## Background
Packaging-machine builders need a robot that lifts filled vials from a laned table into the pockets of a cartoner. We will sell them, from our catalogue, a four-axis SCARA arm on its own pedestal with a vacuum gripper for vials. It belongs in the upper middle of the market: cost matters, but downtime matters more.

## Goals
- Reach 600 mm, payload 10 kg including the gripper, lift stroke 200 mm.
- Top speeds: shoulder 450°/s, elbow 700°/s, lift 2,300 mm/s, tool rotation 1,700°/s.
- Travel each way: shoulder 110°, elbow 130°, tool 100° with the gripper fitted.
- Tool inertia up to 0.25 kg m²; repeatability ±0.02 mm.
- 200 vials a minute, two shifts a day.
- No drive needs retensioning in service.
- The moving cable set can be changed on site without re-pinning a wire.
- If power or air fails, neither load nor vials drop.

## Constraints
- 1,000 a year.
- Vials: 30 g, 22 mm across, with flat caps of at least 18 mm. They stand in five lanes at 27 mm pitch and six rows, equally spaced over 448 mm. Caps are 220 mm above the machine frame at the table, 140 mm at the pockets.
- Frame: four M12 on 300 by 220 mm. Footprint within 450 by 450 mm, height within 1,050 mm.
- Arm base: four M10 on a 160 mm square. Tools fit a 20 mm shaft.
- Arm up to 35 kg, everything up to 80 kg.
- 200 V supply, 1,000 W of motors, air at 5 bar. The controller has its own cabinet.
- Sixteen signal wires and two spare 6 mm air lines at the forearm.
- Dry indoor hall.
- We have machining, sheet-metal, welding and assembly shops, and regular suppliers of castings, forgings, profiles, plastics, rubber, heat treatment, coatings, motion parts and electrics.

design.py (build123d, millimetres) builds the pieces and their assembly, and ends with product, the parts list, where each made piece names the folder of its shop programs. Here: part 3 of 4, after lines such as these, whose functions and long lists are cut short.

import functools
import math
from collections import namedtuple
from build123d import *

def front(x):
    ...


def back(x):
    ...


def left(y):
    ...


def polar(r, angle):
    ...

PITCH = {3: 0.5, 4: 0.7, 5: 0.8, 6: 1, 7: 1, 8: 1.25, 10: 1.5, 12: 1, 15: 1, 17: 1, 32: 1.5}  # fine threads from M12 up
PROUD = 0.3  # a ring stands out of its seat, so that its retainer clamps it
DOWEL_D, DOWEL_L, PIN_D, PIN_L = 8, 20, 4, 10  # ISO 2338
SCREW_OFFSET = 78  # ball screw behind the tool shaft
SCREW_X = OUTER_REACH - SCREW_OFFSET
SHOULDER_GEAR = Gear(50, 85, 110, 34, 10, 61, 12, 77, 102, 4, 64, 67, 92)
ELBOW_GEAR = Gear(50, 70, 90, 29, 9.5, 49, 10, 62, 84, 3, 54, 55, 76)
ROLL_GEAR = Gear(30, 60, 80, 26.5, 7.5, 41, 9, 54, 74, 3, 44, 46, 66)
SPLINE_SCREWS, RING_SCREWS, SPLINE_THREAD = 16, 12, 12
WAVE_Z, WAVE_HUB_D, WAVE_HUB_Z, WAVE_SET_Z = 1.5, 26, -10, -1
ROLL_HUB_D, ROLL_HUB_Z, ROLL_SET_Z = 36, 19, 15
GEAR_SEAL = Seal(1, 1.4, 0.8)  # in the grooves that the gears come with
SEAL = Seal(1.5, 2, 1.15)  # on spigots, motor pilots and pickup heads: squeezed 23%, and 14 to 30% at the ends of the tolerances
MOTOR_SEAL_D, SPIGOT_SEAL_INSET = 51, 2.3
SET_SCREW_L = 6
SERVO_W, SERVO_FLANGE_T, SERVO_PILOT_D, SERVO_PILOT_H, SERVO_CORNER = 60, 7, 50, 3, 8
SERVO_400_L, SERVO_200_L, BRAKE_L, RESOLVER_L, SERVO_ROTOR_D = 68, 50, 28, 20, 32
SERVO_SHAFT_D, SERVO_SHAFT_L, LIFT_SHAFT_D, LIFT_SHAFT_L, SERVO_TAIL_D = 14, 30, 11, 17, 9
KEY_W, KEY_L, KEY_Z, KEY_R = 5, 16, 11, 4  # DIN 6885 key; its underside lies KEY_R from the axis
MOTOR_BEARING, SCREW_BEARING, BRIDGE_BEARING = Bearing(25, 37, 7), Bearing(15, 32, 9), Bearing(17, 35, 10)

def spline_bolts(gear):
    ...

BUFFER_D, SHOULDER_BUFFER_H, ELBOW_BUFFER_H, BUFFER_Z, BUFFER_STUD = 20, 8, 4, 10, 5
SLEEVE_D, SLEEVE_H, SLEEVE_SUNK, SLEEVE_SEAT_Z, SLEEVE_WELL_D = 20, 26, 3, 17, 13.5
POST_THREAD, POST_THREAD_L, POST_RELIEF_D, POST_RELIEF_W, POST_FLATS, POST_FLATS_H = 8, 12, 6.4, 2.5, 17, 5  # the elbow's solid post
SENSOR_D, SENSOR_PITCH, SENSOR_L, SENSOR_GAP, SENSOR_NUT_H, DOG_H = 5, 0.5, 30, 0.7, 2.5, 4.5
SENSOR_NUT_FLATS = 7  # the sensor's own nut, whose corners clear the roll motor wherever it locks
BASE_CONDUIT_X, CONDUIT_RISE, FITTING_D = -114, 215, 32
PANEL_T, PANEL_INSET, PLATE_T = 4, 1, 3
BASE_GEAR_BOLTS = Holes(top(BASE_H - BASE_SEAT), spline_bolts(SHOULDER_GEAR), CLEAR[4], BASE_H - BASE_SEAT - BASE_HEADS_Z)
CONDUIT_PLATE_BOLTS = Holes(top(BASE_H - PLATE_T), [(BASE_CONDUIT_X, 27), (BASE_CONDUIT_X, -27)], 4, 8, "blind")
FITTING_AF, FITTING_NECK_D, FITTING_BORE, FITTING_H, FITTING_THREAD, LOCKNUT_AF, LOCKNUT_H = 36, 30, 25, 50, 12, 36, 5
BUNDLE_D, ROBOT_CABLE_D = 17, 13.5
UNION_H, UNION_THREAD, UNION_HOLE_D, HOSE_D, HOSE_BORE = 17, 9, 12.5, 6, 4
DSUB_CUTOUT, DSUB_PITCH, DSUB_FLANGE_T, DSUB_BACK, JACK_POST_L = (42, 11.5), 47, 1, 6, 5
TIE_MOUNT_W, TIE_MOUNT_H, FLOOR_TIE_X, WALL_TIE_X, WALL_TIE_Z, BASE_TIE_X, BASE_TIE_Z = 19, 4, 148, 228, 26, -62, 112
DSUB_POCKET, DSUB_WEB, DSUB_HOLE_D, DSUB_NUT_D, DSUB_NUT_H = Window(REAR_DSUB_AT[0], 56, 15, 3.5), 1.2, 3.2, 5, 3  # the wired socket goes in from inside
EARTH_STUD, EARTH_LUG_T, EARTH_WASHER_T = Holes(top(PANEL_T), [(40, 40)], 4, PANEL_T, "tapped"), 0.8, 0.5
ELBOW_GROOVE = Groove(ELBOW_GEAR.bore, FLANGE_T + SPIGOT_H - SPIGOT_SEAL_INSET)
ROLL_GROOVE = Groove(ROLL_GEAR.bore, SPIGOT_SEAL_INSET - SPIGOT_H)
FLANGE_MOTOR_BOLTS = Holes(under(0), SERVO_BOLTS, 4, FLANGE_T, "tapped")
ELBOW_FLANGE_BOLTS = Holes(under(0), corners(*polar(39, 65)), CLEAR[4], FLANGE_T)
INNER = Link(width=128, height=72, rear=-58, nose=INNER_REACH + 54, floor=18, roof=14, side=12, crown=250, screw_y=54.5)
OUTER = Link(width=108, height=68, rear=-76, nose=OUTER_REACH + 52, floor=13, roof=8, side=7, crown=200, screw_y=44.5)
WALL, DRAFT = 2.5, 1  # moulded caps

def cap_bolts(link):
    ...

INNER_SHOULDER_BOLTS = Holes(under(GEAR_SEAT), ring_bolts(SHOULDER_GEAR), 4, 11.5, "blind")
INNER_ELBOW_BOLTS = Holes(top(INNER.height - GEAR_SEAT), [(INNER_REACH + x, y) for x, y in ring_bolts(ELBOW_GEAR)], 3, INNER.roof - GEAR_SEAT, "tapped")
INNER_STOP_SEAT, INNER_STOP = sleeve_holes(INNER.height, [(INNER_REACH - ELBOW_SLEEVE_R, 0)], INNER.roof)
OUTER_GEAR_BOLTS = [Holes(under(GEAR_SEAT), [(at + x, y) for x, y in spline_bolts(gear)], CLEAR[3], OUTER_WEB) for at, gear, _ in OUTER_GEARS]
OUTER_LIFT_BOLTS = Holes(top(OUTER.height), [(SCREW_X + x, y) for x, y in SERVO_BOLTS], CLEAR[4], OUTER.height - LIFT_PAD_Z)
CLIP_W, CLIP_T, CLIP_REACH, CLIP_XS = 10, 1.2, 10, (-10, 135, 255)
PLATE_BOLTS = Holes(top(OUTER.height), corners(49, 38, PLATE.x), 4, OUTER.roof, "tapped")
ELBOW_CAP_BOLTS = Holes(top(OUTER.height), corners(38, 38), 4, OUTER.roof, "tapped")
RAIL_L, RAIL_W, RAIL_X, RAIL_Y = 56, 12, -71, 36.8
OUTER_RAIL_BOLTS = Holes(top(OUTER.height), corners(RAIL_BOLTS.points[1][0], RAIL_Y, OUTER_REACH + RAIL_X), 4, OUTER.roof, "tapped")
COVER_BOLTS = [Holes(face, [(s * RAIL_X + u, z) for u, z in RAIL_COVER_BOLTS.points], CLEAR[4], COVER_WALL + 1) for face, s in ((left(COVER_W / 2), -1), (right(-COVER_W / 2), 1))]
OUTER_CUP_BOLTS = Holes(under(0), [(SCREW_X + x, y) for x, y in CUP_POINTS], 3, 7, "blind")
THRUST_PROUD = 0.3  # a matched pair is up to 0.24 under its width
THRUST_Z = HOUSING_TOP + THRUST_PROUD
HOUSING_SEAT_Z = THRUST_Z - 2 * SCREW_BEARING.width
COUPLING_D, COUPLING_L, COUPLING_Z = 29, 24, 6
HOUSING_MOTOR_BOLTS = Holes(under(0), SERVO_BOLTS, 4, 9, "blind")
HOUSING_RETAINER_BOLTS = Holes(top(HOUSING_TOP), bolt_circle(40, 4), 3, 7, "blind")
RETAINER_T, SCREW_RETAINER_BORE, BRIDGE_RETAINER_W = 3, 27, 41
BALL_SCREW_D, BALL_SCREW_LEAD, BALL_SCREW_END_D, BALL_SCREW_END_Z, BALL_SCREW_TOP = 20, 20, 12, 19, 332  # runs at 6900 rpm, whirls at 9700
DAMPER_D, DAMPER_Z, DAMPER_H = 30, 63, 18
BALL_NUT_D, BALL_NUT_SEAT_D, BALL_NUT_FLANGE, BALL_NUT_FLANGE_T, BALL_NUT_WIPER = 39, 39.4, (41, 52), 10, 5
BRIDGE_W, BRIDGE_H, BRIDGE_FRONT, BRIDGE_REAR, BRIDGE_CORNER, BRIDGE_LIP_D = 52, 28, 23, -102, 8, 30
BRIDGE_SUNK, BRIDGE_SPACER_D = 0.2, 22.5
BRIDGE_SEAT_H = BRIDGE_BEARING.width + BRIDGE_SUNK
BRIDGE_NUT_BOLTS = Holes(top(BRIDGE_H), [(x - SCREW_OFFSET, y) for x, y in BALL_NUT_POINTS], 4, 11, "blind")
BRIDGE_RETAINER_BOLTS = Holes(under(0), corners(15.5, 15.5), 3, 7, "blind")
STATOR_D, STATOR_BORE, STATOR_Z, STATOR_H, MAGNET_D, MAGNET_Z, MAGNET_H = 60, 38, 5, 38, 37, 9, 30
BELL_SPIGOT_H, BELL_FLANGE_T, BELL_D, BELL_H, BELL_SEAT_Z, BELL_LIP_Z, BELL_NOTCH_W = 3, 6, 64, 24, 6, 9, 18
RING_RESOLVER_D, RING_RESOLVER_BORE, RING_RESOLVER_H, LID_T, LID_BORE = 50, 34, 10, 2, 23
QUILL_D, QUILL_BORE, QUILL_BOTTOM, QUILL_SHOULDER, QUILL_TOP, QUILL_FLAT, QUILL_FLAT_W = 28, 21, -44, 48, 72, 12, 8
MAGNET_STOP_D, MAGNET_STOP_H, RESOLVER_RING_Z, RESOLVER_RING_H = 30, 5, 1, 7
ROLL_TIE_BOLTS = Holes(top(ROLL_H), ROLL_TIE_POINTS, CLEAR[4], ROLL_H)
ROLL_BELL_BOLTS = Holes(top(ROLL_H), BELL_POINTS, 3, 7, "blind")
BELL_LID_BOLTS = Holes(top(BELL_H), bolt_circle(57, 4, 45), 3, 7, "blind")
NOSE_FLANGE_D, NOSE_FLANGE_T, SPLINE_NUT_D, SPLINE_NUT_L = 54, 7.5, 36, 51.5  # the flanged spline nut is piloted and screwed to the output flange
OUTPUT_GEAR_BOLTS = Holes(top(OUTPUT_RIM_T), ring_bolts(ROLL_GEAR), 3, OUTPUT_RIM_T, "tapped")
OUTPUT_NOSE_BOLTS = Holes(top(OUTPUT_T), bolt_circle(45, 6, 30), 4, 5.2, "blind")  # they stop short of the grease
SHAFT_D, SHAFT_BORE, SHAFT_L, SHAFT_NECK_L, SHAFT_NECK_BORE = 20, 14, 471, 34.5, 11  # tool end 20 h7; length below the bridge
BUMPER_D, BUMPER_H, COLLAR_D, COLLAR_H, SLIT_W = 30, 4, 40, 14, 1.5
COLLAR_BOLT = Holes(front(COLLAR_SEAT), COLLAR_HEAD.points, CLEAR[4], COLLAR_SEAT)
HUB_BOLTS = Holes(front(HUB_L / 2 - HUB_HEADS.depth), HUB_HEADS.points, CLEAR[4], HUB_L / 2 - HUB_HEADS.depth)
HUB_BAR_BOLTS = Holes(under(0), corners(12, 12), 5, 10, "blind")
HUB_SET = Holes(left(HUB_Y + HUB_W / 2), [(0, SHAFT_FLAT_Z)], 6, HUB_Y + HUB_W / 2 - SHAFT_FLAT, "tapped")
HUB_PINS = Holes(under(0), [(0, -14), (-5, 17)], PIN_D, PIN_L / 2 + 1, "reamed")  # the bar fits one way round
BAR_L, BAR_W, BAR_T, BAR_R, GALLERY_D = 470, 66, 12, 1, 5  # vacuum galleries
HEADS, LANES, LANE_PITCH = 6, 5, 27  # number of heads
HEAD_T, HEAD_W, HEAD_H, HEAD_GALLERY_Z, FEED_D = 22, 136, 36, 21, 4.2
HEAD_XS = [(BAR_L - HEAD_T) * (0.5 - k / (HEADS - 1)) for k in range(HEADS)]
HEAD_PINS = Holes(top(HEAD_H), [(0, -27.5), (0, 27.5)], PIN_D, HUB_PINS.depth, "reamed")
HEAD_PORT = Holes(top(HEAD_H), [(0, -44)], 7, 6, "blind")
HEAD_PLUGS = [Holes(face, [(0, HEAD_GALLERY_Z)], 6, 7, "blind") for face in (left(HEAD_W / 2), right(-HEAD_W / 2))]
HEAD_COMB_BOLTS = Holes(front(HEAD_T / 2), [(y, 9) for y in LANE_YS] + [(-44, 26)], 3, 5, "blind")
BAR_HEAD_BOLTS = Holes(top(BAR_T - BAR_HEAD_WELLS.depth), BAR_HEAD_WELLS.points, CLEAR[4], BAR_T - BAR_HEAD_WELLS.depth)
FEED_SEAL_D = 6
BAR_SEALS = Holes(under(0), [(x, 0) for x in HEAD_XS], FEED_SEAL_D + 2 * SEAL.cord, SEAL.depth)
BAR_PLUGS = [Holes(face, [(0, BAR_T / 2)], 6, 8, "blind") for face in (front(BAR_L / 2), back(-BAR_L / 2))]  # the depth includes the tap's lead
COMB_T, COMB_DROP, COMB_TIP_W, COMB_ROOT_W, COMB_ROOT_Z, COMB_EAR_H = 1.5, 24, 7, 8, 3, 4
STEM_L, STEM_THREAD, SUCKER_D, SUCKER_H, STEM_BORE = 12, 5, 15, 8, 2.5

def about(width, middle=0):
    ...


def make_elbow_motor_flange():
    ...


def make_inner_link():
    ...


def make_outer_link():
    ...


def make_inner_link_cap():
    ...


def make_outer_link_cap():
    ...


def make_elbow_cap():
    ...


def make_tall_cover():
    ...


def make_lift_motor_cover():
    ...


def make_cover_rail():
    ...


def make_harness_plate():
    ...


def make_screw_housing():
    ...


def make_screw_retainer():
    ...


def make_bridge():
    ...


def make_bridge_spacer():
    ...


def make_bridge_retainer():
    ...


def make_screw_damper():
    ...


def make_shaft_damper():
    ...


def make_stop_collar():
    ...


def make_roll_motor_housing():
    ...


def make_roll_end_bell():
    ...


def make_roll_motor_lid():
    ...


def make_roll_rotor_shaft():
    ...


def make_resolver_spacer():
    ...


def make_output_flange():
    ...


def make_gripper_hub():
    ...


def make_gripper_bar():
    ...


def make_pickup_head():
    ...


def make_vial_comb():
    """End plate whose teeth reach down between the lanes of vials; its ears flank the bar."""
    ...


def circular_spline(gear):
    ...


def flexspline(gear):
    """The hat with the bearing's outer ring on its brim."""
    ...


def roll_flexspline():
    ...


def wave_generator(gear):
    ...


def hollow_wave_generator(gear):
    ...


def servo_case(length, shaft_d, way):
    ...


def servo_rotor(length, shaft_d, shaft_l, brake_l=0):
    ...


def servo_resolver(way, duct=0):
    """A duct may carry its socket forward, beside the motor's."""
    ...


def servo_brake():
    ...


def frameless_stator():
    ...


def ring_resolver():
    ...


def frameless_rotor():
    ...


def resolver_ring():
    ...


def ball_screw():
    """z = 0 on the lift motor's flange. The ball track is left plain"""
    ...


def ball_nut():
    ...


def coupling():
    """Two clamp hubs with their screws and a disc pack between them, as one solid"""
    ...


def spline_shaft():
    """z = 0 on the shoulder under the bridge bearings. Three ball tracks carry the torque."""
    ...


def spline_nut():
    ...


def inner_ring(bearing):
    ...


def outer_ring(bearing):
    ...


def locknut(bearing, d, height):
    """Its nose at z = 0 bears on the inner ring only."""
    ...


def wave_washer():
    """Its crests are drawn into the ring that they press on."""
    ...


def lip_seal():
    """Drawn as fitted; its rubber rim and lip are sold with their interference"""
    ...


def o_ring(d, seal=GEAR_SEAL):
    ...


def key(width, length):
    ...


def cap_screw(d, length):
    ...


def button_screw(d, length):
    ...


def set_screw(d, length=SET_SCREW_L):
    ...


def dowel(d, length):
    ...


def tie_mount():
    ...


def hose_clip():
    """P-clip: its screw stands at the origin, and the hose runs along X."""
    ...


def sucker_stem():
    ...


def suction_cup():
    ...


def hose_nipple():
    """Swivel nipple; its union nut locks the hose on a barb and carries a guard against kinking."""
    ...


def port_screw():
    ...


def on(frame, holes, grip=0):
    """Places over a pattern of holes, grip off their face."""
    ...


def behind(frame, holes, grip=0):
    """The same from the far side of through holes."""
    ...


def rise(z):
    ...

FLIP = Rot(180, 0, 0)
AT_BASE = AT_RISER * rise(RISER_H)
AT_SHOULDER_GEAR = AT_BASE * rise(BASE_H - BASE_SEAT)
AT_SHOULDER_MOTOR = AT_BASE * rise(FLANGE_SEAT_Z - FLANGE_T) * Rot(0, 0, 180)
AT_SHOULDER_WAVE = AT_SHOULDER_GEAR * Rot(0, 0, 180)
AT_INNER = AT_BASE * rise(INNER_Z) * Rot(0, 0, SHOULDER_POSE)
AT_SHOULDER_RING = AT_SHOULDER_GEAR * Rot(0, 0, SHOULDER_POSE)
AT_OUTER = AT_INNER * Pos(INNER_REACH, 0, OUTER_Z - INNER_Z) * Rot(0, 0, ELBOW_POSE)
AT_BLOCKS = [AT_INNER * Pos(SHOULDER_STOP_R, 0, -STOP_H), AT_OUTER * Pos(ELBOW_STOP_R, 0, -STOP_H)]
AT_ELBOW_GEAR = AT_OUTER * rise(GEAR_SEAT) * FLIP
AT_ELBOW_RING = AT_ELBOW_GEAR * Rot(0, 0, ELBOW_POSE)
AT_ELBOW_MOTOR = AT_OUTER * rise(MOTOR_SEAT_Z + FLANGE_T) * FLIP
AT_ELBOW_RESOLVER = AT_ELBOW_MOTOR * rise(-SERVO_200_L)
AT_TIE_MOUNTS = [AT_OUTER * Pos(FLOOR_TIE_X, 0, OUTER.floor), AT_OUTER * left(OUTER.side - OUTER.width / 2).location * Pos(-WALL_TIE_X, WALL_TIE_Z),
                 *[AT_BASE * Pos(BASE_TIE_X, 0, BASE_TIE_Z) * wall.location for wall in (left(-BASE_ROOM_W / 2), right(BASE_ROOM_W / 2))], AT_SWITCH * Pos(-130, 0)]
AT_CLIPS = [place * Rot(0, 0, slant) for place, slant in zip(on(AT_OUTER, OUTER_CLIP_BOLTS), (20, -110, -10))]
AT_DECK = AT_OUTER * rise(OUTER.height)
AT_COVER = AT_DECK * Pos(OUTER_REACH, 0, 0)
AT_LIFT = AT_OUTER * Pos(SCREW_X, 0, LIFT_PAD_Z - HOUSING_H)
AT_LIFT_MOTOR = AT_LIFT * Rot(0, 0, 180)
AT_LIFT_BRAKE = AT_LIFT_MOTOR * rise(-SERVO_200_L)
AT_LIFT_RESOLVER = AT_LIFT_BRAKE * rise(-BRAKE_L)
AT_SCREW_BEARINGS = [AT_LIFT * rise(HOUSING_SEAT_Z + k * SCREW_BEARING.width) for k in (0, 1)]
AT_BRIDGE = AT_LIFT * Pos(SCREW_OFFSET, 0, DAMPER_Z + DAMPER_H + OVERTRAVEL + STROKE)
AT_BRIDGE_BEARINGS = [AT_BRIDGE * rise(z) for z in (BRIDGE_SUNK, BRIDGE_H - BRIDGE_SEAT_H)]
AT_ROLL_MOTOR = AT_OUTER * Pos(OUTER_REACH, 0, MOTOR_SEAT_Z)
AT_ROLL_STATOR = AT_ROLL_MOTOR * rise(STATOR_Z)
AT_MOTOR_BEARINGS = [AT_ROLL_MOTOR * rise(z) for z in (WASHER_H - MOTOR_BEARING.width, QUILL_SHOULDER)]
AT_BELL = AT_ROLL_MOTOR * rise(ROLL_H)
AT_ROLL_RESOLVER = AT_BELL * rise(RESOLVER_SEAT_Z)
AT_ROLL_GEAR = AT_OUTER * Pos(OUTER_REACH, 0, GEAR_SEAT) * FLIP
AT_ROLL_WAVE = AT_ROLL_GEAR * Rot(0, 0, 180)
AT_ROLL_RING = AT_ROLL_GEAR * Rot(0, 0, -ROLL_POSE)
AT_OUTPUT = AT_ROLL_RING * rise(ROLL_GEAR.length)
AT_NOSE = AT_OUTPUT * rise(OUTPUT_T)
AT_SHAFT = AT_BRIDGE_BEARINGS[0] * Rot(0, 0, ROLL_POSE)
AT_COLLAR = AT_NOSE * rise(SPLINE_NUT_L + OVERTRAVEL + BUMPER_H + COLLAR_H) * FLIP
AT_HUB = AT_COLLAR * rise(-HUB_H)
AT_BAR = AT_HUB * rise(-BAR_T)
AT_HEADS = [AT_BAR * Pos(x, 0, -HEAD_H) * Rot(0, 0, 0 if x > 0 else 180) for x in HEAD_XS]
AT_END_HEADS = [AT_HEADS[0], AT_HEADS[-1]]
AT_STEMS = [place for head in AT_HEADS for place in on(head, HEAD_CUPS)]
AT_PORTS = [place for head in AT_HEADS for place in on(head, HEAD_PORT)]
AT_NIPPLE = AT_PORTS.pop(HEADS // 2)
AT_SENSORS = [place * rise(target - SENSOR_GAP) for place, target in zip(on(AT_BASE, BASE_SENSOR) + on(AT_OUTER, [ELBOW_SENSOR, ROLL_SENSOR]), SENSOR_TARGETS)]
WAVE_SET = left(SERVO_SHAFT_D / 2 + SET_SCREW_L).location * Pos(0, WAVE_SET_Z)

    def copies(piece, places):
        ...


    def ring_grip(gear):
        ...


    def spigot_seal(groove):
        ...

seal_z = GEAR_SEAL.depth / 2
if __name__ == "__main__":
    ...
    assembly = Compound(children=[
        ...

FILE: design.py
        *copies(cap_screw(4, 14), on(AT_SHOULDER_MOTOR, FLANGE_MOTOR_BOLTS, SERVO_FLANGE_T)),  # Shoulder servo screw
        *copies(key(KEY_W, KEY_L), [motor * Pos(KEY_R, 0, KEY_Z) for motor in (AT_SHOULDER_MOTOR, AT_ELBOW_MOTOR)]),  # Shaft key
        AT_SHOULDER_WAVE * wave_generator(SHOULDER_GEAR),  # Shoulder wave generator-1
        *copies(set_screw(4), [AT_SHOULDER_WAVE * WAVE_SET, AT_ELBOW_GEAR * WAVE_SET, AT_ROLL_WAVE * left(QUILL_FLAT + SET_SCREW_L).location * Pos(0, ROLL_SET_Z)]),  # Set screw, thread lock
        AT_SHOULDER_GEAR * circular_spline(SHOULDER_GEAR),  # Shoulder circular spline-1
        AT_SHOULDER_RING * flexspline(SHOULDER_GEAR),  # Shoulder flexspline-1
        AT_SHOULDER_GEAR * rise(seal_z) * o_ring(SHOULDER_GEAR.spline_seal),  # Shoulder inner O-ring-1
        AT_SHOULDER_RING * rise(SHOULDER_GEAR.length - seal_z) * o_ring(SHOULDER_GEAR.ring_seal),  # Shoulder outer O-ring-1
        *copies(cap_screw(4, 20), behind(AT_BASE, BASE_GEAR_BOLTS)),  # Shoulder spline screw, thread lock
        *copies(cap_screw(4, 35), on(AT_INNER, INNER_SHOULDER_BOLTS, ring_grip(SHOULDER_GEAR))),  # Shoulder ring screw, thread lock

        AT_INNER * make_inner_link(),  # Inner link-1
        *copies(make_inner_link_cap(), [AT_INNER * holes.face.location for holes in cap_bolts(INNER)]),  # Inner link cap
        *copies(cap_screw(3, 8), on(AT_INNER, cap_bolts(INNER), WALL)),  # Inner cap screw

        AT_ELBOW_GEAR * circular_spline(ELBOW_GEAR),  # Elbow circular spline-1
        AT_ELBOW_RING * flexspline(ELBOW_GEAR),  # Elbow flexspline-1
        AT_ELBOW_GEAR * wave_generator(ELBOW_GEAR),  # Elbow wave generator-1
        AT_ELBOW_GEAR * rise(seal_z) * o_ring(ELBOW_GEAR.spline_seal),  # Elbow inner O-ring-1
        AT_ELBOW_RING * rise(ELBOW_GEAR.length - seal_z) * o_ring(ELBOW_GEAR.ring_seal),  # Elbow outer O-ring-1
        *copies(cap_screw(3, 12), behind(AT_OUTER, OUTER_GEAR_BOLTS[0])),  # Elbow spline screw, thread lock
        *copies(cap_screw(3, 30), on(AT_INNER, INNER_ELBOW_BOLTS, ring_grip(ELBOW_GEAR))),  # Elbow ring screw, thread lock
        AT_ELBOW_MOTOR * make_elbow_motor_flange(),  # Elbow motor flange-1
        AT_ELBOW_MOTOR * spigot_seal(ELBOW_GROOVE),  # Elbow spigot O-ring-1
        *copies(cap_screw(4, 16), on(AT_ELBOW_MOTOR, ELBOW_FLANGE_BOLTS)),  # Elbow flange screw
        AT_ELBOW_MOTOR * servo_case(SERVO_200_L, SERVO_SHAFT_D, 1),  # Elbow motor-1
        AT_ELBOW_MOTOR * servo_rotor(SERVO_200_L, SERVO_SHAFT_D, SERVO_SHAFT_L),  # Elbow rotor-1
        AT_ELBOW_RESOLVER * servo_resolver(1, RESOLVER_L),  # Elbow resolver-1
        *copies(cap_screw(4, 14), on(AT_ELBOW_MOTOR, FLANGE_MOTOR_BOLTS, SERVO_FLANGE_T)),  # Elbow servo screw

        AT_OUTER * make_outer_link(),  # Outer link-1
        *copies(make_outer_link_cap(), [AT_OUTER * holes.face.location for holes in cap_bolts(OUTER)]),  # Outer link cap
        *copies(cap_screw(3, 8), on(AT_OUTER, cap_bolts(OUTER), WALL)),  # Outer cap screw
        AT_DECK * make_elbow_cap(),  # Elbow cap-1
        *copies(button_screw(4, 10), on(AT_OUTER, ELBOW_CAP_BOLTS, WALL)),  # Elbow cap screw
        *copies(tie_mount(), AT_TIE_MOUNTS),  # Tie mount
        *copies(hose_clip(), AT_CLIPS),  # Hose clip
        *copies(button_screw(4, 8), [place * rise(2 * CLIP_T) for place in AT_CLIPS]),  # Clip screw, thread lock
        AT_DECK * make_harness_plate(),  # Harness plate-1
        *copies(button_screw(4, 10), on(AT_OUTER, PLATE_BOLTS, PLATE_T) + on(AT_BASE, CONDUIT_PLATE_BOLTS, PLATE_T)),  # Plate screw, thread lock
        *copies(make_cover_rail(), [AT_COVER * Pos(RAIL_X, s * RAIL_Y, 0) for s in (1, -1)]),  # Cover rail
        *copies(button_screw(4, 20), on(AT_OUTER, OUTER_RAIL_BOLTS, RAIL_W)),  # Rail screw
        AT_COVER * make_tall_cover(),  # Tall cover-1
        *copies(button_screw(4, 10), on(AT_COVER, COVER_BOLTS)),  # Cover screw
        AT_OUTER * Pos(SCREW_X, 0, 0) * FLIP * make_lift_motor_cover(),  # Lift motor cover-1
        *copies(cap_screw(3, 8), on(AT_OUTER, OUTER_CUP_BOLTS, WALL)),  # Lower cover screw

        AT_LIFT_MOTOR * servo_case(SERVO_200_L, LIFT_SHAFT_D, 1),  # Lift motor-1
        AT_LIFT_MOTOR * servo_rotor(SERVO_200_L, LIFT_SHAFT_D, LIFT_SHAFT_L, BRAKE_L),  # Lift rotor-1
        AT_LIFT_BRAKE * servo_brake(),  # Lift brake-1
        AT_LIFT_RESOLVER * servo_resolver(1),  # Lift resolver-1
        *copies(cap_screw(4, 14), on(AT_LIFT, HOUSING_MOTOR_BOLTS, SERVO_FLANGE_T)),  # Lift servo screw
        AT_LIFT * make_screw_housing(),  # Screw housing-1
        *copies(cap_screw(4, 14), on(AT_OUTER, OUTER_LIFT_BOLTS)),  # Housing screw
        AT_LIFT * rise(COUPLING_Z) * coupling(),  # Coupling-1
        AT_LIFT * ball_screw(),  # Ball screw-1
        *copies(inner_ring(SCREW_BEARING), AT_SCREW_BEARINGS),  # Thrust bearing inner ring
        *copies(outer_ring(SCREW_BEARING), AT_SCREW_BEARINGS),  # Thrust bearing outer ring
        AT_LIFT * rise(HOUSING_SEAT_Z) * FLIP * locknut(SCREW_BEARING, 25, 7),  # Thrust locknut-1
        AT_LIFT * rise(THRUST_Z) * make_screw_retainer(),  # Screw retainer-1
        *copies(cap_screw(3, 8), on(AT_LIFT, HOUSING_RETAINER_BOLTS, THRUST_PROUD + RETAINER_T)),  # Retainer screw
        AT_LIFT * rise(DAMPER_Z) * make_screw_damper(),  # Screw damper-1
        AT_BRIDGE * Pos(-SCREW_OFFSET, 0, 0) * ball_nut(),  # Ball nut-1
        *copies(cap_screw(4, 20), on(AT_BRIDGE, BRIDGE_NUT_BOLTS, BALL_NUT_FLANGE_T)),  # Nut flange screw
        AT_BRIDGE * make_bridge(),  # Bridge-1
        *copies(inner_ring(BRIDGE_BEARING), AT_BRIDGE_BEARINGS),  # Bridge bearing inner ring
        *copies(outer_ring(BRIDGE_BEARING), AT_BRIDGE_BEARINGS),  # Bridge bearing outer ring
        AT_BRIDGE * rise(BRIDGE_SEAT_H) * make_bridge_spacer(),  # Bridge spacer-1
        AT_BRIDGE * rise(-RETAINER_T) * make_bridge_retainer(),  # Bridge retainer-1
        *copies(cap_screw(3, 8), on(AT_BRIDGE, BRIDGE_RETAINER_BOLTS, RETAINER_T)),  # Bridge screw
        AT_SHAFT * rise(BRIDGE_H - 2 * BRIDGE_SUNK) * locknut(BRIDGE_BEARING, 28, 6),  # Shaft locknut-1

        AT_ROLL_MOTOR * make_roll_motor_housing(),  # Roll motor housing-1
        AT_ROLL_MOTOR * spigot_seal(ROLL_GROOVE),  # Roll spigot O-ring-1
        AT_ROLL_STATOR * frameless_stator(),  # Roll stator-1
        AT_ROLL_MOTOR * make_roll_rotor_shaft(),  # Roll rotor shaft-1
        AT_ROLL_MOTOR * rise(MAGNET_Z) * frameless_rotor(),  # Roll rotor-1
        *copies(inner_ring(MOTOR_BEARING), AT_MOTOR_BEARINGS),  # Roll bearing inner ring
        *copies(outer_ring(MOTOR_BEARING), AT_MOTOR_BEARINGS),  # Roll bearing outer ring
        AT_ROLL_MOTOR * rise(-MOTOR_BEARING.width) * wave_washer(),  # Wave washer-1
        AT_BELL * make_roll_end_bell(),  # Roll end bell-1
        *copies(cap_screw(3, 12), on(AT_ROLL_MOTOR, ROLL_BELL_BOLTS, BELL_FLANGE_T)),  # End bell screw
        *copies(cap_screw(4, 65), on(AT_ROLL_MOTOR, ROLL_TIE_BOLTS, BELL_FLANGE_T)),  # Tie screw
        AT_ROLL_RESOLVER * ring_resolver(),  # Roll resolver-1
        AT_MOTOR_BEARINGS[1] * rise(MOTOR_BEARING.width) * make_resolver_spacer(),  # Resolver spacer-1
        AT_ROLL_RESOLVER * rise(RESOLVER_RING_Z) * resolver_ring(),  # Roll resolver ring-1
        AT_BELL * rise(BELL_H + PROUD) * make_roll_motor_lid(),  # Roll motor lid-1
        *copies(cap_screw(3, 8), on(AT_BELL, BELL_LID_BOLTS, PROUD + LID_T)),  # Lid screw
        AT_ROLL_WAVE * hollow_wave_generator(ROLL_GEAR),  # Roll wave generator-1
        AT_ROLL_GEAR * circular_spline(ROLL_GEAR),  # Roll circular spline-1
        AT_ROLL_RING * roll_flexspline(),  # Roll flexspline-1
        AT_ROLL_RING * Pos(ROLL_GEAR.ring_pcd / 2, 0, ROLL_GEAR.ring_z - DOG_H) * dowel(PIN_D, PIN_L),  # Origin pin-1
        AT_ROLL_GEAR * rise(seal_z) * o_ring(ROLL_GEAR.spline_seal),  # Roll inner O-ring-1
        AT_OUTPUT * rise(-seal_z) * o_ring(ROLL_GEAR.ring_seal),  # Roll outer O-ring-1
        *copies(cap_screw(3, 12), behind(AT_OUTER, OUTER_GEAR_BOLTS[1])),  # Roll spline screw, thread lock
        *copies(cap_screw(3, 25), behind(AT_OUTPUT, OUTPUT_GEAR_BOLTS, ring_grip(ROLL_GEAR))),  # Roll ring screw, thread lock
        AT_OUTPUT * make_output_flange(),  # Output flange-1
        AT_OUTPUT * lip_seal(),  # Lip seal-1
        *copies(cap_screw(4, 12), on(AT_OUTPUT, OUTPUT_NOSE_BOLTS, NOSE_FLANGE_T)),  # Output screw, thread lock
        AT_NOSE * spline_nut(),  # Spline nut-1
        AT_SHAFT * spline_shaft(),  # Spline shaft-1
        AT_COLLAR * rise(COLLAR_H) * make_shaft_damper(),  # Shaft damper-1
        AT_COLLAR * make_stop_collar(),  # Stop collar-1
        *copies(cap_screw(4, 16), on(AT_COLLAR, COLLAR_BOLT)),  # Collar screw

        AT_HUB * make_gripper_hub(),  # Gripper hub-1
        *copies(cap_screw(4, 20), on(AT_HUB, HUB_BOLTS)),  # Hub clamp screw
        *copies(set_screw(6), on(AT_HUB, HUB_SET, SET_SCREW_L - HUB_SET.depth)),  # Hub set screw, thread lock
        *copies(dowel(PIN_D, PIN_L), on(AT_HUB, HUB_PINS, -PIN_L / 2)),  # Hub dowel
        AT_BAR * make_gripper_bar(),  # Gripper bar-1
        *copies(cap_screw(5, 20), on(AT_HUB, HUB_BAR_BOLTS, BAR_T)),  # Bar screw
        *copies(set_screw(6), on(AT_BAR, BAR_PLUGS)),  # Bar plug screw, thread sealant
        *copies(o_ring(FEED_SEAL_D, SEAL), on(AT_BAR, BAR_SEALS, -SEAL.depth / 2)),  # Head O-ring
        *copies(make_pickup_head(), AT_HEADS),  # Pickup head
        *copies(dowel(PIN_D, PIN_L), [p for head in AT_HEADS for p in on(head, HEAD_PINS, -PIN_L / 2)]),  # Head dowel
        *copies(cap_screw(4, 14), on(AT_BAR, BAR_HEAD_BOLTS)),  # Head screw
        *copies(set_screw(6), [p for holes in HEAD_PLUGS for x in HEAD_XS for p in on(AT_BAR * Pos(x, 0, -HEAD_H), holes)]),  # Head plug screw, thread sealant
        *copies(port_screw(), AT_PORTS),  # Port screw, thread sealant
        *copies(sucker_stem(), AT_STEMS),  # Pickup stem
        *copies(suction_cup(), [place * rise(STEM_L) for place in AT_STEMS]),  # Suction cup
        *copies(make_vial_comb(), [head * HEAD_COMB_BOLTS.face.location for head in AT_END_HEADS]),  # Vial comb

        *copies(button_screw(3, 6), [p for head in AT_END_HEADS for p in on(head, HEAD_COMB_BOLTS, COMB_T)]),  # Comb screw, thread lock
        AT_NIPPLE * hose_nipple(),  # Hose nipple-1
    ])

    # ------------------------------------------------------------ pieces
    def made(material, finish, *names, **more):
        return {name: {"folder": name.split(",")[0].lower().replace(" ", "_"), "material": material, "finish": finish, **more} for name in names}

    def standard(what, *names):
        return {name: {"bought": what, **({"finish": "zinc steel"} if what.startswith("ISO") else {})} for name in names}

    def bought(what, grams, finish="steel", material="steel", **more):
        return {"bought": what, "grams": grams, "finish": finish, "material": material, **more}

    def thread(d, z0, z1, male=True, at=(0, 0), fine=0):
        return {"male": male, "d": d, "pitch": fine or PITCH[d], "from": [*at, z0], "to": [*at, z1]}

    def gear_pieces(axis, size, gear, grams, special="", bore_d=SERVO_SHAFT_D, hub_d=WAVE_HUB_D, set_z=WAVE_SET_Z):
        unit = f"strain wave reducer {size}-{gear.ratio} with crossed roller bearing{special}"
        return {
            f"{axis} circular spline": bought(unit, grams[0], "blackened steel", threads=[thread(gear.screw, 0, SPLINE_THREAD, False, p) for p in spline_bolts(gear)]),
            f"{axis} flexspline": bought(unit, grams[1], "blackened steel"),
            f"{axis} wave generator": bought(unit, grams[2], threads=[{**thread(4, 0, 0, False), "from": [0, bore_d / 2, set_z], "to": [0, hub_d / 2, set_z]}]),
            f"{axis} inner O-ring": {"bought": f"ORING {gear.spline_seal}x{GEAR_SEAL.cord}", "material": "rubber NBR"},
            f"{axis} spigot O-ring": {"bought": f"ORING {gear.bore - 2 * SEAL.cord:g}x{SEAL.cord}", "material": "rubber NBR"},
            f"{axis} outer O-ring": {"bought": f"ORING {gear.ring_seal}x{GEAR_SEAL.cord}", "material": "rubber NBR"},
        }

    def servo_pieces(axis, unit, **grams):
        return {f"{axis} {part}": bought(unit, g) if part == "rotor" else bought(unit, g, "black paint", "aluminium") for part, g in grams.items()}

    EXTRUDED, ALLOY, SILVER, GREY = "aluminium 6063-T6", "aluminium 6061-T6", "#c6c7c9 paint", "#a6a6ac paint"
    LIFT_SERVO = "AC servo motor 200 V 200 W 0.64 N m 7000 rpm with resolver and 24 V brake 1.3 N m"
    BALL_SCREW = f"ground ball screw {BALL_SCREW_D} x {BALL_SCREW_LEAD} lead with flanged nut"
    BALL_SPLINE = "hollow ball spline 20 with preloaded flanged nut"
    THRUST_BEARING, SHAFT_BEARING = "angular contact ball bearing 7002, matched back to back", "angular contact ball bearing 7003, 30 degrees, flush ground for light preload"
    HOLLOW_MOTOR, RING_RESOLVER = "frameless servo motor 200 V 200 W 0.64 N m 2 A 9000 rpm, 8 poles, keyed magnet sleeve", "frameless ring resolver 50 x 25 with keyed ring"
    SUCKER = "bellows suction cup 15 mm on an M5 stem with gasket and check valve"
    pieces = {
        **made("mild steel S235", "#dcdcda paint", "Pedestal foot", "Pedestal leg", "Pedestal top"),
        **made("stainless steel 304", "blackened steel", "End skin", "Side skin", "Vial comb"),
        **made("cast iron", "#8c8c90 paint", "Riser"),
        **made(EXTRUDED, GREY, "Base"),
        **made(EXTRUDED, SILVER, "Inner link", threads=[thread(POST_THREAD, INNER.height - SLEEVE_SUNK, INNER.height - INNER.roof, False, INNER_STOP.points[0])]),
        **made(EXTRUDED, SILVER, "Outer link"),
        **made(EXTRUDED, "aluminium", "Gripper bar", "Cover rail"),
        **made(EXTRUDED, "black anodised aluminium", "Pickup head"),
        **made("mild steel S235", GREY, "Front panel", "Rear panel"),
        **made("steel DC01", GREY, "Conduit plate"),
        **made("steel DC01", "zinc steel", "Harness plate", "Screw retainer", "Bridge retainer", "Roll motor lid"),
        **made("ABS", "#c2c3c5 plastic", "Inner link cap", "Outer link cap"),
        **made("ABS", "#d2d2d2 plastic", "Tall cover", "Lift motor cover"),
        **made("ABS", "black plastic", "Elbow cap"),
        **made(ALLOY, "aluminium", "Bridge", "Gripper hub"),
        **made(ALLOY, "black anodised aluminium", "Roll motor housing", "Roll end bell"),
        **made("steel C45", "zinc steel", "Stop block", "Stop sleeve", "Stop collar"),
        **made("steel C45", "zinc steel", "Stop post, thread lock", threads=[thread(POST_THREAD, -POST_RELIEF_W, -POST_THREAD_L)]),
        **made("steel C45", "blackened steel", "Shoulder motor flange", "Elbow motor flange", "Screw housing", "Output flange", "Resolver spacer"),
        **made("steel C45", "steel", "Roll rotor shaft", "Bridge spacer"),
        **made("TPU", "#e6e08c plastic", "Screw damper"),
        **made("TPU", "black plastic", "Shaft damper"),
        **gear_pieces("Shoulder", "SHG-25", SHOULDER_GEAR, (460, 660, 190)),
        **gear_pieces("Elbow", "SHG-20", ELBOW_GEAR, (310, 380, 120)),
        **gear_pieces("Roll", "SHF-17", ROLL_GEAR, (200, 290, 80), ", 25 mm bore and pin hole to order", MOTOR_BEARING.bore, ROLL_HUB_D, ROLL_SET_Z),
        **servo_pieces("Shoulder", "AC servo motor 200 V 400 W 1.27 N m 6000 rpm with resolver and shaft seal", motor=880, rotor=300, resolver=150),
        **servo_pieces("Elbow", "AC servo motor 200 V 200 W 0.64 N m 6000 rpm with resolver and shaft seal", motor=600, rotor=200, resolver=150),
        **servo_pieces("Lift", LIFT_SERVO, motor=600, rotor=200, brake=400, resolver=150),
        "Roll stator": bought(HOLLOW_MOTOR, 390, "copper"),
        "Roll rotor": bought(HOLLOW_MOTOR, 105),
        "Roll resolver": bought(RING_RESOLVER, 60, "copper"),
        "Roll resolver ring": bought(RING_RESOLVER, 20),
        "Ball screw": bought(BALL_SCREW, 690, threads=[thread(SCREW_BEARING.bore, COUPLING_Z + COUPLING_L, HOUSING_SEAT_Z + 1)]),
        "Ball nut": bought(BALL_SCREW, 340),
        "Spline shaft": bought(BALL_SPLINE, 620, threads=[thread(BRIDGE_BEARING.bore, BRIDGE_H - 1, SHAFT_NECK_L)]),
        "Spline nut": bought(BALL_SPLINE, 330, "blackened steel"),
        "Coupling": bought("disc coupling 29 x 24 with two clamp hubs, bores 11 and 12", 35, "aluminium", "aluminium"),
        "Thrust bearing inner ring": bought(THRUST_BEARING, 10),
        "Thrust bearing outer ring": bought(THRUST_BEARING, 20),
        "Bridge bearing inner ring": bought(SHAFT_BEARING, 13),
        "Bridge bearing outer ring": bought(SHAFT_BEARING, 27),
        "Thrust locknut": bought("self-locking bearing locknut M15x1", 15, threads=[thread(SCREW_BEARING.bore, 0, 7, False)]),
        "Shaft locknut": bought("self-locking bearing locknut M17x1", 16, threads=[thread(BRIDGE_BEARING.bore, 0, 6, False)]),
        "Wave washer": bought("wave spring washer for a 37 mm bearing, free height 2", 1, material="spring steel", flexible=True),
        "Lip seal": bought("rotary shaft lip seal 24 x 32 x 4", 2, "black rubber", "rubber FKM"),
        "Shaft key": bought("parallel key DIN 6885 B 5x5x16", 3),
        **{f"{axis} stop buffer": bought(f"urethane buffer {BUFFER_D} x {h} on an M4 stud, 90 Shore A", grams, "black rubber", "TPU", threads=[thread(4, 0, -BUFFER_STUD)])
           for axis, h, grams in (("Shoulder", SHOULDER_BUFFER_H, 4), ("Elbow", ELBOW_BUFFER_H, 2))},
        "Origin sensor": bought("inductive proximity sensor M5x0.5, 24 V two-wire, range 1.2 mm, with lead", 5, "stainless steel", "stainless steel",
                                threads=[thread(SENSOR_D, 0, -SENSOR_L, fine=SENSOR_PITCH)]),
        "Sensor nut": bought(f"proximity sensor locknut M5x0.5, {SENSOR_NUT_FLATS} across flats", 0.5, "chrome", "brass",
                             threads=[thread(SENSOR_D, 0, SENSOR_NUT_H, False, fine=SENSOR_PITCH)]),
        "Earth washer": bought("serrated lock washer DIN 6798 A 4.3", 0.2, "zinc steel", "spring steel"),
        **{name: bought(f"cable gland M32x1.5 with clamping insert for {d:g} mm{more}", 40, "black plastic", "PA6", threads=[thread(FITTING_D, 0, -FITTING_THREAD)])
           for name, d, more in (("Cable gland", ROBOT_CABLE_D, ""), ("Conduit fitting", BUNDLE_D, " and swivel socket for conduit"))},
        "Fitting locknut": bought("gland locknut M32x1.5", 14, "chrome", "brass", threads=[thread(FITTING_D, 0, LOCKNUT_H, False)]),
        "Hose clip": bought("P-clip for 6 mm hose", 1, "white plastic", "PA6"),
        "Air union": bought("push-in bulkhead union for 6 mm tube, M12x1", 15, "black plastic", "brass", threads=[thread(12, 0, -UNION_THREAD)]),
        "Union locknut": bought("bulkhead locknut M12x1", 3, "chrome", "brass", threads=[thread(12, 0, 4, False)]),
        "Tie mount": bought("self-adhesive cable tie mount 19 x 19", 1, "white plastic", "PA6"),
        "User socket": bought("D-sub 25 panel socket, crimp contacts", 12, "zinc steel"),
        "Rear user socket": bought("D-sub 25 panel socket with M3 clinch nuts, crimp contacts", 13, "zinc steel",
                                   threads=[thread(3, DSUB_FLANGE_T, -DSUB_NUT_H, False, (x, 0)) for x in about(DSUB_PITCH)]),
        "Jack post": bought("D-sub jack post 4-40 UNC on an M3 stud", 1, "chrome", "brass", threads=[thread(3, 0, -JACK_POST_L)]),
        "Pickup stem": bought(SUCKER, 4, "stainless steel", "stainless steel", threads=[thread(5, 0, -STEM_THREAD)]),
        "Suction cup": bought(SUCKER, 1, "black rubber", "silicone"),
        "Vacuum ejector": bought("compact vacuum ejector, 5 bar, 70 l/min, with normally open supply valve, blow-off valve, non-return valve, filter and silencer, 24 V 3 W",
                                 230, "dark grey plastic", "aluminium"),
        "Vacuum switch": bought("digital vacuum switch 24 V with lead and 4 mm push-in port", 25, "#4a2626 plastic", "PBT"),
        "Hose nipple": bought("swivel hose nipple M7 with gasket, union nut and kink guard for 6 x 4 hose", 14, "black anodised aluminium", "aluminium",
                              threads=[thread(HEAD_PORT.d, 0, -STEM_THREAD)]),
        "Port screw, thread sealant": bought("blanking screw M7", 4, "blackened steel", threads=[thread(HEAD_PORT.d, 0, -STEM_THREAD)]),
        **standard("BEARING 6805", "Roll bearing inner ring", "Roll bearing outer ring"),
        "Pilot O-ring": {"bought": f"ORING {MOTOR_SEAL_D}x{SEAL.cord}", "material": "rubber NBR"},
        "Head O-ring": {"bought": f"ORING {FEED_SEAL_D}x{SEAL.cord}", "material": "rubber NBR"},
        **standard("ISO2338 4x10", "Origin pin", "Hub dowel", "Head dowel"),
        **standard("ISO2338 8x20", "Base dowel", "Stop dowel"),
        **standard("ISO4032 M4", "Earth nut"),
        **standard("ISO4026 M4x6", "Set screw, thread lock"),
        **standard("ISO4026 M6x6", "Bar plug screw, thread sealant", "Head plug screw, thread sealant", "Hub set screw, thread lock"),
        **standard("ISO4026 M8x8", "Eye plug screw, thread lock"),
        **standard("ISO4762 M3x8", "Inner cap screw", "Outer cap screw", "Lower cover screw", "Retainer screw", "Bridge screw", "Lid screw", "Switch screw"),
        **standard("ISO4762 M3x12", "Elbow spline screw, thread lock", "Roll spline screw, thread lock", "End bell screw"),
        **standard("ISO4762 M3x25", "Roll ring screw, thread lock"),
        **standard("ISO4762 M3x30", "Elbow ring screw, thread lock"),
        **standard("ISO4762 M4x12", "Output screw, thread lock"),
        **standard("ISO4762 M4x14", "Shoulder servo screw", "Elbow servo screw", "Lift servo screw", "Housing screw", "Head screw"),
        **standard("ISO4762 M4x16", "Shoulder flange screw", "Elbow flange screw", "Collar screw"),
        **standard("ISO4762 M4x20", "Nut flange screw", "Hub clamp screw", "Shoulder spline screw, thread lock"),
        **standard("ISO4762 M4x35", "Shoulder ring screw, thread lock", "Ejector screw"),
        **standard("ISO4762 M4x65", "Tie screw"),
        **standard("ISO4762 M5x20", "Bar screw"),
        **standard("ISO4762 M6x30", "Stop block screw"),
        **standard("ISO4762 M8x12", "Stay bolt", "Bonding screw"),
        **standard("ISO4762 M8x30", "Stop bolt"),
        **standard("ISO4762 M10x30", "Riser bolt", "Base bolt"),
        **standard("ISO7380 M3x6", "Comb screw, thread lock"),
        **standard("ISO7380 M4x8", "Clip screw, thread lock"),
        **standard("ISO7380 M4x10", "Panel screw", "Cover screw", "Earth stud", "Earth screw", "Elbow cap screw", "Plate screw, thread lock"),
        **standard("ISO7380 M4x20", "Rail screw"),
        **standard("ISO7380 M5x8", "Skin screw"),
    }

    # ------------------------------------------------------------ order of assembly
    def each(name, last, first=1):
        return [f"{name}-{k}" for k in range(first, last + 1)]

    def one(*names):
        return [f"{name}-1" for name in names]

    def spot(frame, x=0, y=0, z=0):
        return list((frame * Pos(x, y, z)).position)

    def way(frame, x=0, y=0, z=0):
        return list((frame * Pos(x, y, z)).position - frame.position)

    UP, DOWN = [0, 0, 1], [0, 0, -1]

    def put(names, side=None, travel=40):
        return {"put": [names] if isinstance(names, str) else names, **({"from": side, "travel": travel} if side else {})}

    def group(name, *steps):
        return {"group": name, "steps": list(steps)}

    def rings(bearing, k):
        return [f"{bearing} bearing {ring} ring-{k}" for ring in ("inner", "outer")]

    def gear_unit(axis, spline_side, ring_side):
        """Grease holds both O-rings in the gear's grooves while it is fitted."""
        return group(f"{axis.lower()} unit", put(one(f"{axis} circular spline", f"{axis} flexspline")), put(f"{axis} inner O-ring-1", spline_side), put(f"{axis} outer O-ring-1", ring_side))

    def spline_screws(axis):
        return each(f"{axis} spline screw, thread lock", SPLINE_SCREWS)

    def ring_screws(axis):
        return each(f"{axis} ring screw, thread lock", RING_SCREWS)

    def stop_steps(k, axis):
        return [group(f"{axis.lower()} stop", put(f"Stop block-{k}"), put(f"Stop dowel-{k}", UP),
                      put(f"{axis} stop buffer-1", way(AT_BLOCKS[k - 1], y=1)), put(f"{axis} stop buffer-2", way(AT_BLOCKS[k - 1], y=-1))),
                put(f"@{axis.lower()} stop", DOWN), put(each("Stop block screw", 2 * k, 2 * k - 1), DOWN)]

    def cap_steps(link, frame):
        return [step for k, side in ((1, way(frame, 1)), (2, way(frame, -1)))
                for step in (put(f"{link} link cap-{k}", side, 10), put(each(f"{link} cap screw", 4 * k, 4 * k - 3), side, 16))]

    def head_steps(k):
        comb, screws = {1: 1, HEADS: 2}.get(k), len(HEAD_COMB_BOLTS.points)
        outward = way(AT_HEADS[k - 1], 1)
        return [
            group(f"head {k}", put(f"Pickup head-{k}"), put(each("Head dowel", 2 * k, 2 * k - 1), UP),
                  put(f"Head plug screw, thread sealant-{k}", way(AT_BAR, y=1)), put(f"Head plug screw, thread sealant-{HEADS + k}", way(AT_BAR, y=-1)),
                  put(each("Pickup stem", LANES * k, LANES * (k - 1) + 1), DOWN), put(each("Suction cup", LANES * k, LANES * (k - 1) + 1), DOWN),
                  *([put(f"Vial comb-{comb}", outward), put(each("Comb screw, thread lock", screws * comb, screws * (comb - 1) + 1), outward)] if comb else [])),
            put(f"@head {k}", DOWN),
        ]

    FORE, AFT = way(AT_BASE, 1), way(AT_BASE, -1)
    skins = [("End skin-1", 1, 6, FORE), ("End skin-2", 7, 12, AFT), ("Side skin-1", 13, 16, way(AT_BASE, y=1)), ("Side skin-2", 17, 20, way(AT_BASE, y=-1))]
    order = [
        put("Pedestal foot-1"), put(each("Pedestal leg", 4), UP), put("Pedestal top-1", UP),
        put("Riser-1", UP), put(each("Riser bolt", 4), DOWN), put(each("Base dowel", 2), UP), put("Bonding screw-1", UP),
        *[step for name, first, last, side in skins for step in (put(name, side), put(each("Skin screw", last, first), side))],

        gear_unit("Shoulder", DOWN, UP),
        group("inner link", put("Inner link-1"), put("@shoulder unit", DOWN), put(ring_screws("Shoulder"), DOWN, 60),
              *stop_steps(1, "Shoulder"), *cap_steps("Inner", AT_INNER)),
        group("shoulder drive", put(one("Shoulder motor", "Shoulder rotor", "Shoulder resolver")), put("Shaft key-1", way(AT_SHOULDER_MOTOR, 1)),
              put("Pilot O-ring-1", UP), put("Shoulder motor flange-1", UP), put("Shoulder spigot O-ring-1", UP), put(each("Shoulder servo screw", 4), DOWN, 100),
              put("Shoulder wave generator-1", UP), put("Set screw, thread lock-1", way(AT_SHOULDER_WAVE, y=1), 60)),
        group("base", put("Base-1"), put(each("Stop sleeve", 2), UP), put(each("Stop bolt", 2), UP), put(each("Stay bolt", 2), UP),
              put(each("Tie mount", 4, 3), FORE, 90),
              {"put": ["Origin sensor-1"], "path": [[0, 0, -28], way(AT_BASE, 30)]}, put("Sensor nut-1", UP),
              put("@inner link", UP, 70), put(spline_screws("Shoulder"), DOWN, 200),
              put("@shoulder drive", DOWN, 200), put(each("Shoulder flange screw", 4), DOWN, 200)),
        put("@base", UP), *[{"put": each("Base bolt", k + 1, k), "path": [[0, 0, 32], way(AT_BASE, y=side)]} for k, side in ((1, -30), (3, 30))],
        put("Stop post, thread lock-1", UP),
        gear_unit("Elbow", UP, DOWN), put("@elbow unit", UP), put(ring_screws("Elbow"), UP),

        group("roll rotor", put("Roll rotor shaft-1"), put("Roll rotor-1", DOWN, 90), put(rings("Roll", 1), DOWN, 50), put(rings("Roll", 2), UP)),
        group("hollow motor", put("Roll motor housing-1"), put("Roll spigot O-ring-1", DOWN), put("Wave washer-1", UP, 60),
              put("Roll stator-1", UP, 50), put("@roll rotor", UP, 100),
              put("Roll end bell-1", UP), put(each("End bell screw", 4), UP), put("Resolver spacer-1", UP), put(one("Roll resolver", "Roll resolver ring"), UP),
              put("Roll motor lid-1", UP), put(each("Lid screw", 4), UP), put("Roll wave generator-1", DOWN), put("Set screw, thread lock-3", way(AT_ROLL_WAVE, y=1))),
        gear_unit("Roll", UP, DOWN),
        group("roll gear", put("Output flange-1"), put("Lip seal-1", UP), put("@roll unit", UP), put(ring_screws("Roll"), UP), put("Origin pin-1", UP)),
        group("ball screw", put("Screw housing-1"), put(rings("Thrust", 1), UP), put(rings("Thrust", 2), UP), put("Screw retainer-1", UP), put(each("Retainer screw", 4), UP),
              put("Ball screw-1", UP, 50), put("Thrust locknut-1", DOWN, 50), put("Screw damper-1", UP, 280), put("Coupling-1", DOWN),  # tightened through the key holes
              put(one("Lift motor", "Lift rotor", "Lift brake", "Lift resolver"), DOWN), put(each("Lift servo screw", 4), DOWN, 110)),
        group("bridge", put("Bridge-1"), put(rings("Bridge", 1), DOWN), put("Bridge retainer-1", DOWN), put(each("Bridge screw", 4), DOWN)),
        group("outer link", put("Outer link-1"), put("Tie mount-1", UP, 70), put("Tie mount-2", way(AT_OUTER, 1), 140),
              *[{"put": [copy], "path": [[0, 0, 20], way(AT_OUTER, -30)]} for copy in ("Origin sensor-2", "Sensor nut-2")], put("Origin sensor-3", UP, 80), put("Sensor nut-3", UP, 70),
              *stop_steps(2, "Elbow"), put("@roll gear", DOWN), put(spline_screws("Roll"), UP, 80),
              put("@hollow motor", UP, 105), put(each("Tie screw", 4), UP, 90),
              put("Spline nut-1", DOWN), put(each("Output screw, thread lock", 6), DOWN, 70),  # once the seal's lip has been seen to lie right
              put("@ball screw", DOWN, 370), put(each("Housing screw", 4), UP),
              put(each("Cover rail", 2), UP), put(each("Rail screw", 4), UP),
              put("Spline shaft-1", DOWN, 440), put("@bridge", UP, 70), put("Bridge spacer-1", UP), put(rings("Bridge", 2), UP), put("Shaft locknut-1", UP),
              put("Ball nut-1", UP, 60), put(each("Nut flange screw", 4), UP),  # the nut is wound on from its transfer sleeve
              put("Shaft damper-1", DOWN, 90), put("Stop collar-1", DOWN, 90), put("Collar screw-1", way(AT_COLLAR, 1))),
        put("@outer link", UP, 160), put(spline_screws("Elbow"), UP, 80),
        group("elbow drive", put(one("Elbow motor", "Elbow rotor", "Elbow resolver")), put("Shaft key-2", way(AT_ELBOW_MOTOR, 1)), put("Elbow wave generator-1", DOWN),
              put("Set screw, thread lock-2", way(AT_ELBOW_GEAR, y=1)), put("Pilot O-ring-2", DOWN), put("Elbow motor flange-1", DOWN),
              put("Elbow spigot O-ring-1", DOWN), put(each("Elbow servo screw", 4), UP, 80)),
        put("@elbow drive", UP, 90), put(each("Elbow flange screw", 4), UP, 90),

        group("harness plate", put("Harness plate-1"), put("Conduit fitting-2", UP), put("Fitting locknut-2", DOWN), put(each("Air union", 6, 4), UP),
              put(each("Union locknut", 6, 4), DOWN), put("User socket-1", UP), put(each("Jack post", 4, 3), UP)),
        group("conduit plate", put("Conduit plate-1"), put("Conduit fitting-1", UP), put("Fitting locknut-3", DOWN)),
        put("Earth washer-1", UP, 70), put("Earth screw-1", UP, 70), put("@harness plate", UP), put(each("Plate screw, thread lock", 4), UP),
        put(each("Earth washer", 3, 2), UP, 180), put(each("Earth screw", 3, 2), UP, 180),
        put("@conduit plate", AFT, 50), put(each("Plate screw, thread lock", 6, 5), UP),
        group("rear panel", put("Rear panel-1"), put("Cable gland-1", AFT), put("Fitting locknut-1", FORE), put(each("Air union", 3), AFT),
              put(each("Union locknut", 3), FORE), put("Rear user socket-1", FORE), put(each("Jack post", 2), AFT),  # the socket hangs out of the base on its wires
              put("Earth washer-4", FORE), put("Earth stud-1", FORE), put("Earth nut-1", AFT)),
        put("@rear panel", AFT), put(each("Panel screw", 10, 5), AFT), put("Front panel-1", FORE), put(each("Panel screw", 4), FORE),
        *cap_steps("Outer", AT_OUTER), put("Elbow cap-1", UP), put(each("Elbow cap screw", 4), UP),
        put("Lift motor cover-1", DOWN, 90), put(each("Lower cover screw", 4), DOWN, 90),
        put("Tall cover-1", UP, 300), put(each("Cover screw", 2), way(AT_COVER, y=1)), put(each("Cover screw", 4, 3), way(AT_COVER, y=-1)),
        put(each("Eye plug screw, thread lock", 4), UP, 20),
        *[put(f"{name}-{k}", way(place, z=1), 12) for k, place in enumerate(AT_CLIPS, 1) for name in ("Hose clip", "Clip screw, thread lock")],
        put(one("Vacuum ejector", "Vacuum switch") + ["Tie mount-5"], UP), put(each("Ejector screw", 2) + each("Switch screw", 2), UP),

        group("hub", put("Gripper hub-1"), put(each("Hub dowel", 2), DOWN)),
        group("gripper", put("Gripper bar-1"), put("Bar plug screw, thread sealant-1", way(AT_BAR, 1)), put("Bar plug screw, thread sealant-2", way(AT_BAR, -1)),
              put("@hub", UP), put(each("Bar screw", 4), DOWN), put(each("Head O-ring", HEADS), DOWN),
              *[step for k in range(1, HEADS + 1) for step in head_steps(k)], put(each("Head screw", 2 * HEADS), UP),
              put(each("Port screw, thread sealant", HEADS - 1), UP), put("Hose nipple-1", UP)),
        put("@gripper", DOWN, 70), put("Hub set screw, thread lock-1", way(AT_HUB, y=1), 20), put(each("Hub clamp screw", 3), way(AT_HUB, 1)),
    ]

    # ------------------------------------------------------------ wiring
    # The controller stands in its own cabinet (single phase, 200 to 230 V) and holds all boards: four amplifiers,
    # the resolver converters with their batteries, and the two-channel stop circuit. That circuit lets the amplifiers brake the axes,
    # then cuts motor power and brake supply and shorts the windings. Breaker, current limits and overload trips guard motors and wires.
    # The robot cable ends at plugs in the base; the machine harness goes on from three of them, over the arch, to the outer link.
    #   200 V, three phases, 2.8 A (8.5 peak): amplifier 1 to the shoulder motor, by a screened cable
    #   200 V, three phases, 1.6 A (5 peak): amplifiers 2 and 3 to the elbow and lift motors, by a screened cable each and the power plug
    #   200 V, three phases, 2 A (5 peak): amplifier 4 to the roll motor, likewise; its winding gives 165 V at top speed
    #   24 V, 0.3 A: brake output to the lift brake, by the power plug
    #   7 V, 10 kHz, 0.05 A: one screened cable of three pairs from its converter to each resolver, for the arm by the signal plug
    #   24 V, 0.01 A: three origin inputs to the sensors of shoulder, elbow and roll, for the arm by the origins plug; the lift finds its origin at its upper damper
    #   for the user: twenty wires (24 V, 1 A) and three air tubes (6 bar) from the rear panel to the harness plate
    #   earth: one wire each to rear panel and base, one from the base to the outer link, and a core to every motor
    #   screens: each has a drain wire, with a pin of its own in every plug. A motor cable's screen is earthed at its amplifier and on the
    #   motor's frame; a resolver cable's is earthed at its converter alone, and ends on the resolver's insulated shield
    #   24 V, 0.13 A: two outputs to the ejector's valves, and one input from the vacuum switch, which stops the robot if the grip fades
    # The ejector draws through the first air tube. Without power it goes on drawing; without air its non-return valve holds the vacuum.
    def end(copy, by, place, **more):
        return {"on": copy, "by": by, "at": spot(place), "out": way(place, z=1), "row": way(place, 1), **more}

    def open_end(place):
        return {"by": "open", "at": spot(place), "out": way(place, z=-1), "row": way(place, y=1), "pitch": 0}

    def lug(copy, place, out, **more):
        return {"on": copy, "by": "ring M4", "at": spot(place, z=EARTH_WASHER_T), "out": out, "row": way(place, z=1), **more}

    def sensor_lead(k):
        return end(f"Origin sensor-{k}", "lead", AT_SENSORS[k - 1] * rise(-SENSOR_L) * FLIP, pitch=0)

    def hold(copy, place, **more):
        return {"by": copy, "at": spot(place, z=(FITTING_H - FITTING_THREAD) / 2), "along": way(place, z=1), **more}

    def tie(k, radius, **more):
        return {"tie": f"Tie mount-{k}", "at": spot(AT_TIE_MOUNTS[k - 1], z=TIE_MOUNT_H + radius), "along": way(AT_TIE_MOUNTS[k - 1], 1), **more}

    def motor_ends(axis, motor, power, resolver):
        return {f"{axis} power": end(motor, "Micro-Fit 2x3", power, keyed=f"sleeve marked {axis}"),
                f"{axis} resolver": end(f"{axis.title()} resolver-1", "Micro-Fit 2x4", resolver, keyed=f"sleeve marked {axis}")}

    def in_base(*points):
        return [spot(AT_BASE, *p) for p in points]

    def in_link(*points):
        return [spot(AT_OUTER, *p) for p in points]

    def arch(low, high):
        """Up from the lower fitting, then a half ellipse over to the higher one."""
        b = (high * rise(FITTING_H)).position
        a = Vector(low.position.X, low.position.Y, b.Z)
        return [spot(low, z=3 * FITTING_H), *[list((a + b) / 2 + (a - b) / 2 * x + Vector(0, 0, CONDUIT_RISE * z)) for x, z in (polar(1, 15 * k) for k in range(12))]]

    AXES = {"elbow": 1.6, "lift": 1.6, "roll": 2, "shoulder": 2.8}  # amps
    ARM_AXES = list(AXES)[:3]
    PHASES = {"U": "red", "V": "white", "W": "black", "PE": "green-yellow", "motor screen": "grey"}
    WINDINGS = {"R1": "red", "R2": "white", "S1": "yellow", "S3": "green", "S2": "blue", "S4": "brown", "resolver screen": "grey"}
    POLES = {"+": "brown", "-": "blue"}
    MOTOR_PINS, RESOLVER_PINS = len(PHASES), len(WINDINGS)
    ARM_MOTOR_PINS, ALL_MOTOR_PINS, DRIVE_PINS = len(ARM_AXES) * MOTOR_PINS, len(AXES) * MOTOR_PINS, len(AXES) * (MOTOR_PINS + RESOLVER_PINS)

    # In these, a and b are an end and the number of its pins that come before
    def cable(kind, d, name, colours, amps, a, b):
        cores = [[f"{name} {core}", str(a[1] + k), str(b[1] + k), colour, 0 if core.endswith(("PE", "screen")) else amps] for k, (core, colour) in enumerate(colours.items(), 1)]
        return {"kind": kind, "d": d, "from": a[0], "to": b[0], "cores": cores}

    def motor_cable(axis, a, b):
        mm2, d = (0.5, 4) if AXES[axis] > 2 else (0.34, 3.6)
        return cable(f"4x{mm2} PTFE screened robot cable", d, axis, PHASES, AXES[axis], a, b)

    def resolver_cable(axis, a, b):
        return cable("6x0.08 PTFE screened twisted-pair robot cable", 3, axis, WINDINGS, 0.05, a, b)

    def sensor_cable(axis, a, b):
        return cable("2x0.14 cable", 2.9, f"{axis} origin", POLES, 0.01, a, b)

    def pair(name, amps, a, b):
        return [[f"{name} {pole}", f"{a[0]}.{a[1] + k}", f"{b[0]}.{b[1] + k}", f"0.14 mm2 PTFE flex {colour}", amps] for k, (pole, colour) in enumerate(POLES.items(), 1)]

    def hose(a, b, colour="", d=HOSE_D, bore_d=HOSE_BORE):
        return {"kind": f"{colour} PU hose {d}x{bore_d}".strip(), "d": d, "from": a, "to": b}

    # Inline pairs lie against a wall or floor, each near an opening
    INLINE = {
        "power": ("Base-1", "Micro-Fit 2x9", AT_BASE * back(8).location * Pos(50.5, 46) * Rot(0, 0, 90)),
        "signals": ("Base-1", "Micro-Fit 2x12", AT_BASE * back(8).location * Pos(-50.5, 46) * Rot(0, 0, 90)),
        "origins": ("Base-1", "JST SM 4", AT_BASE * back(8).location * Pos(-51.5, 78) * Rot(0, 0, 90)),
        "shoulder origin": ("Base-1", "JST SM 2", AT_BASE * front(0).location * Pos(-51.5, 143) * Rot(0, 0, 90)),
        "elbow origin": ("Outer link-1", "JST SM 2", AT_OUTER * back(70).location * Pos(-43.5, 42) * Rot(0, 0, 90)),
        "roll power": ("Outer link-1", "Micro-Fit 2x3", AT_OUTER * front(150).location * Pos(27, OUTER.floor + 4.5)),
        "roll resolver": ("Outer link-1", "Micro-Fit 2x5", AT_OUTER * front(150).location * Pos(-27, OUTER.floor + 4.5)),
    }

    def mate(name, other):
        copy, by, place = INLINE[name]
        return {name: end(copy, by, place * FLIP, mates=other, keyed=f"sleeve marked {name}")}
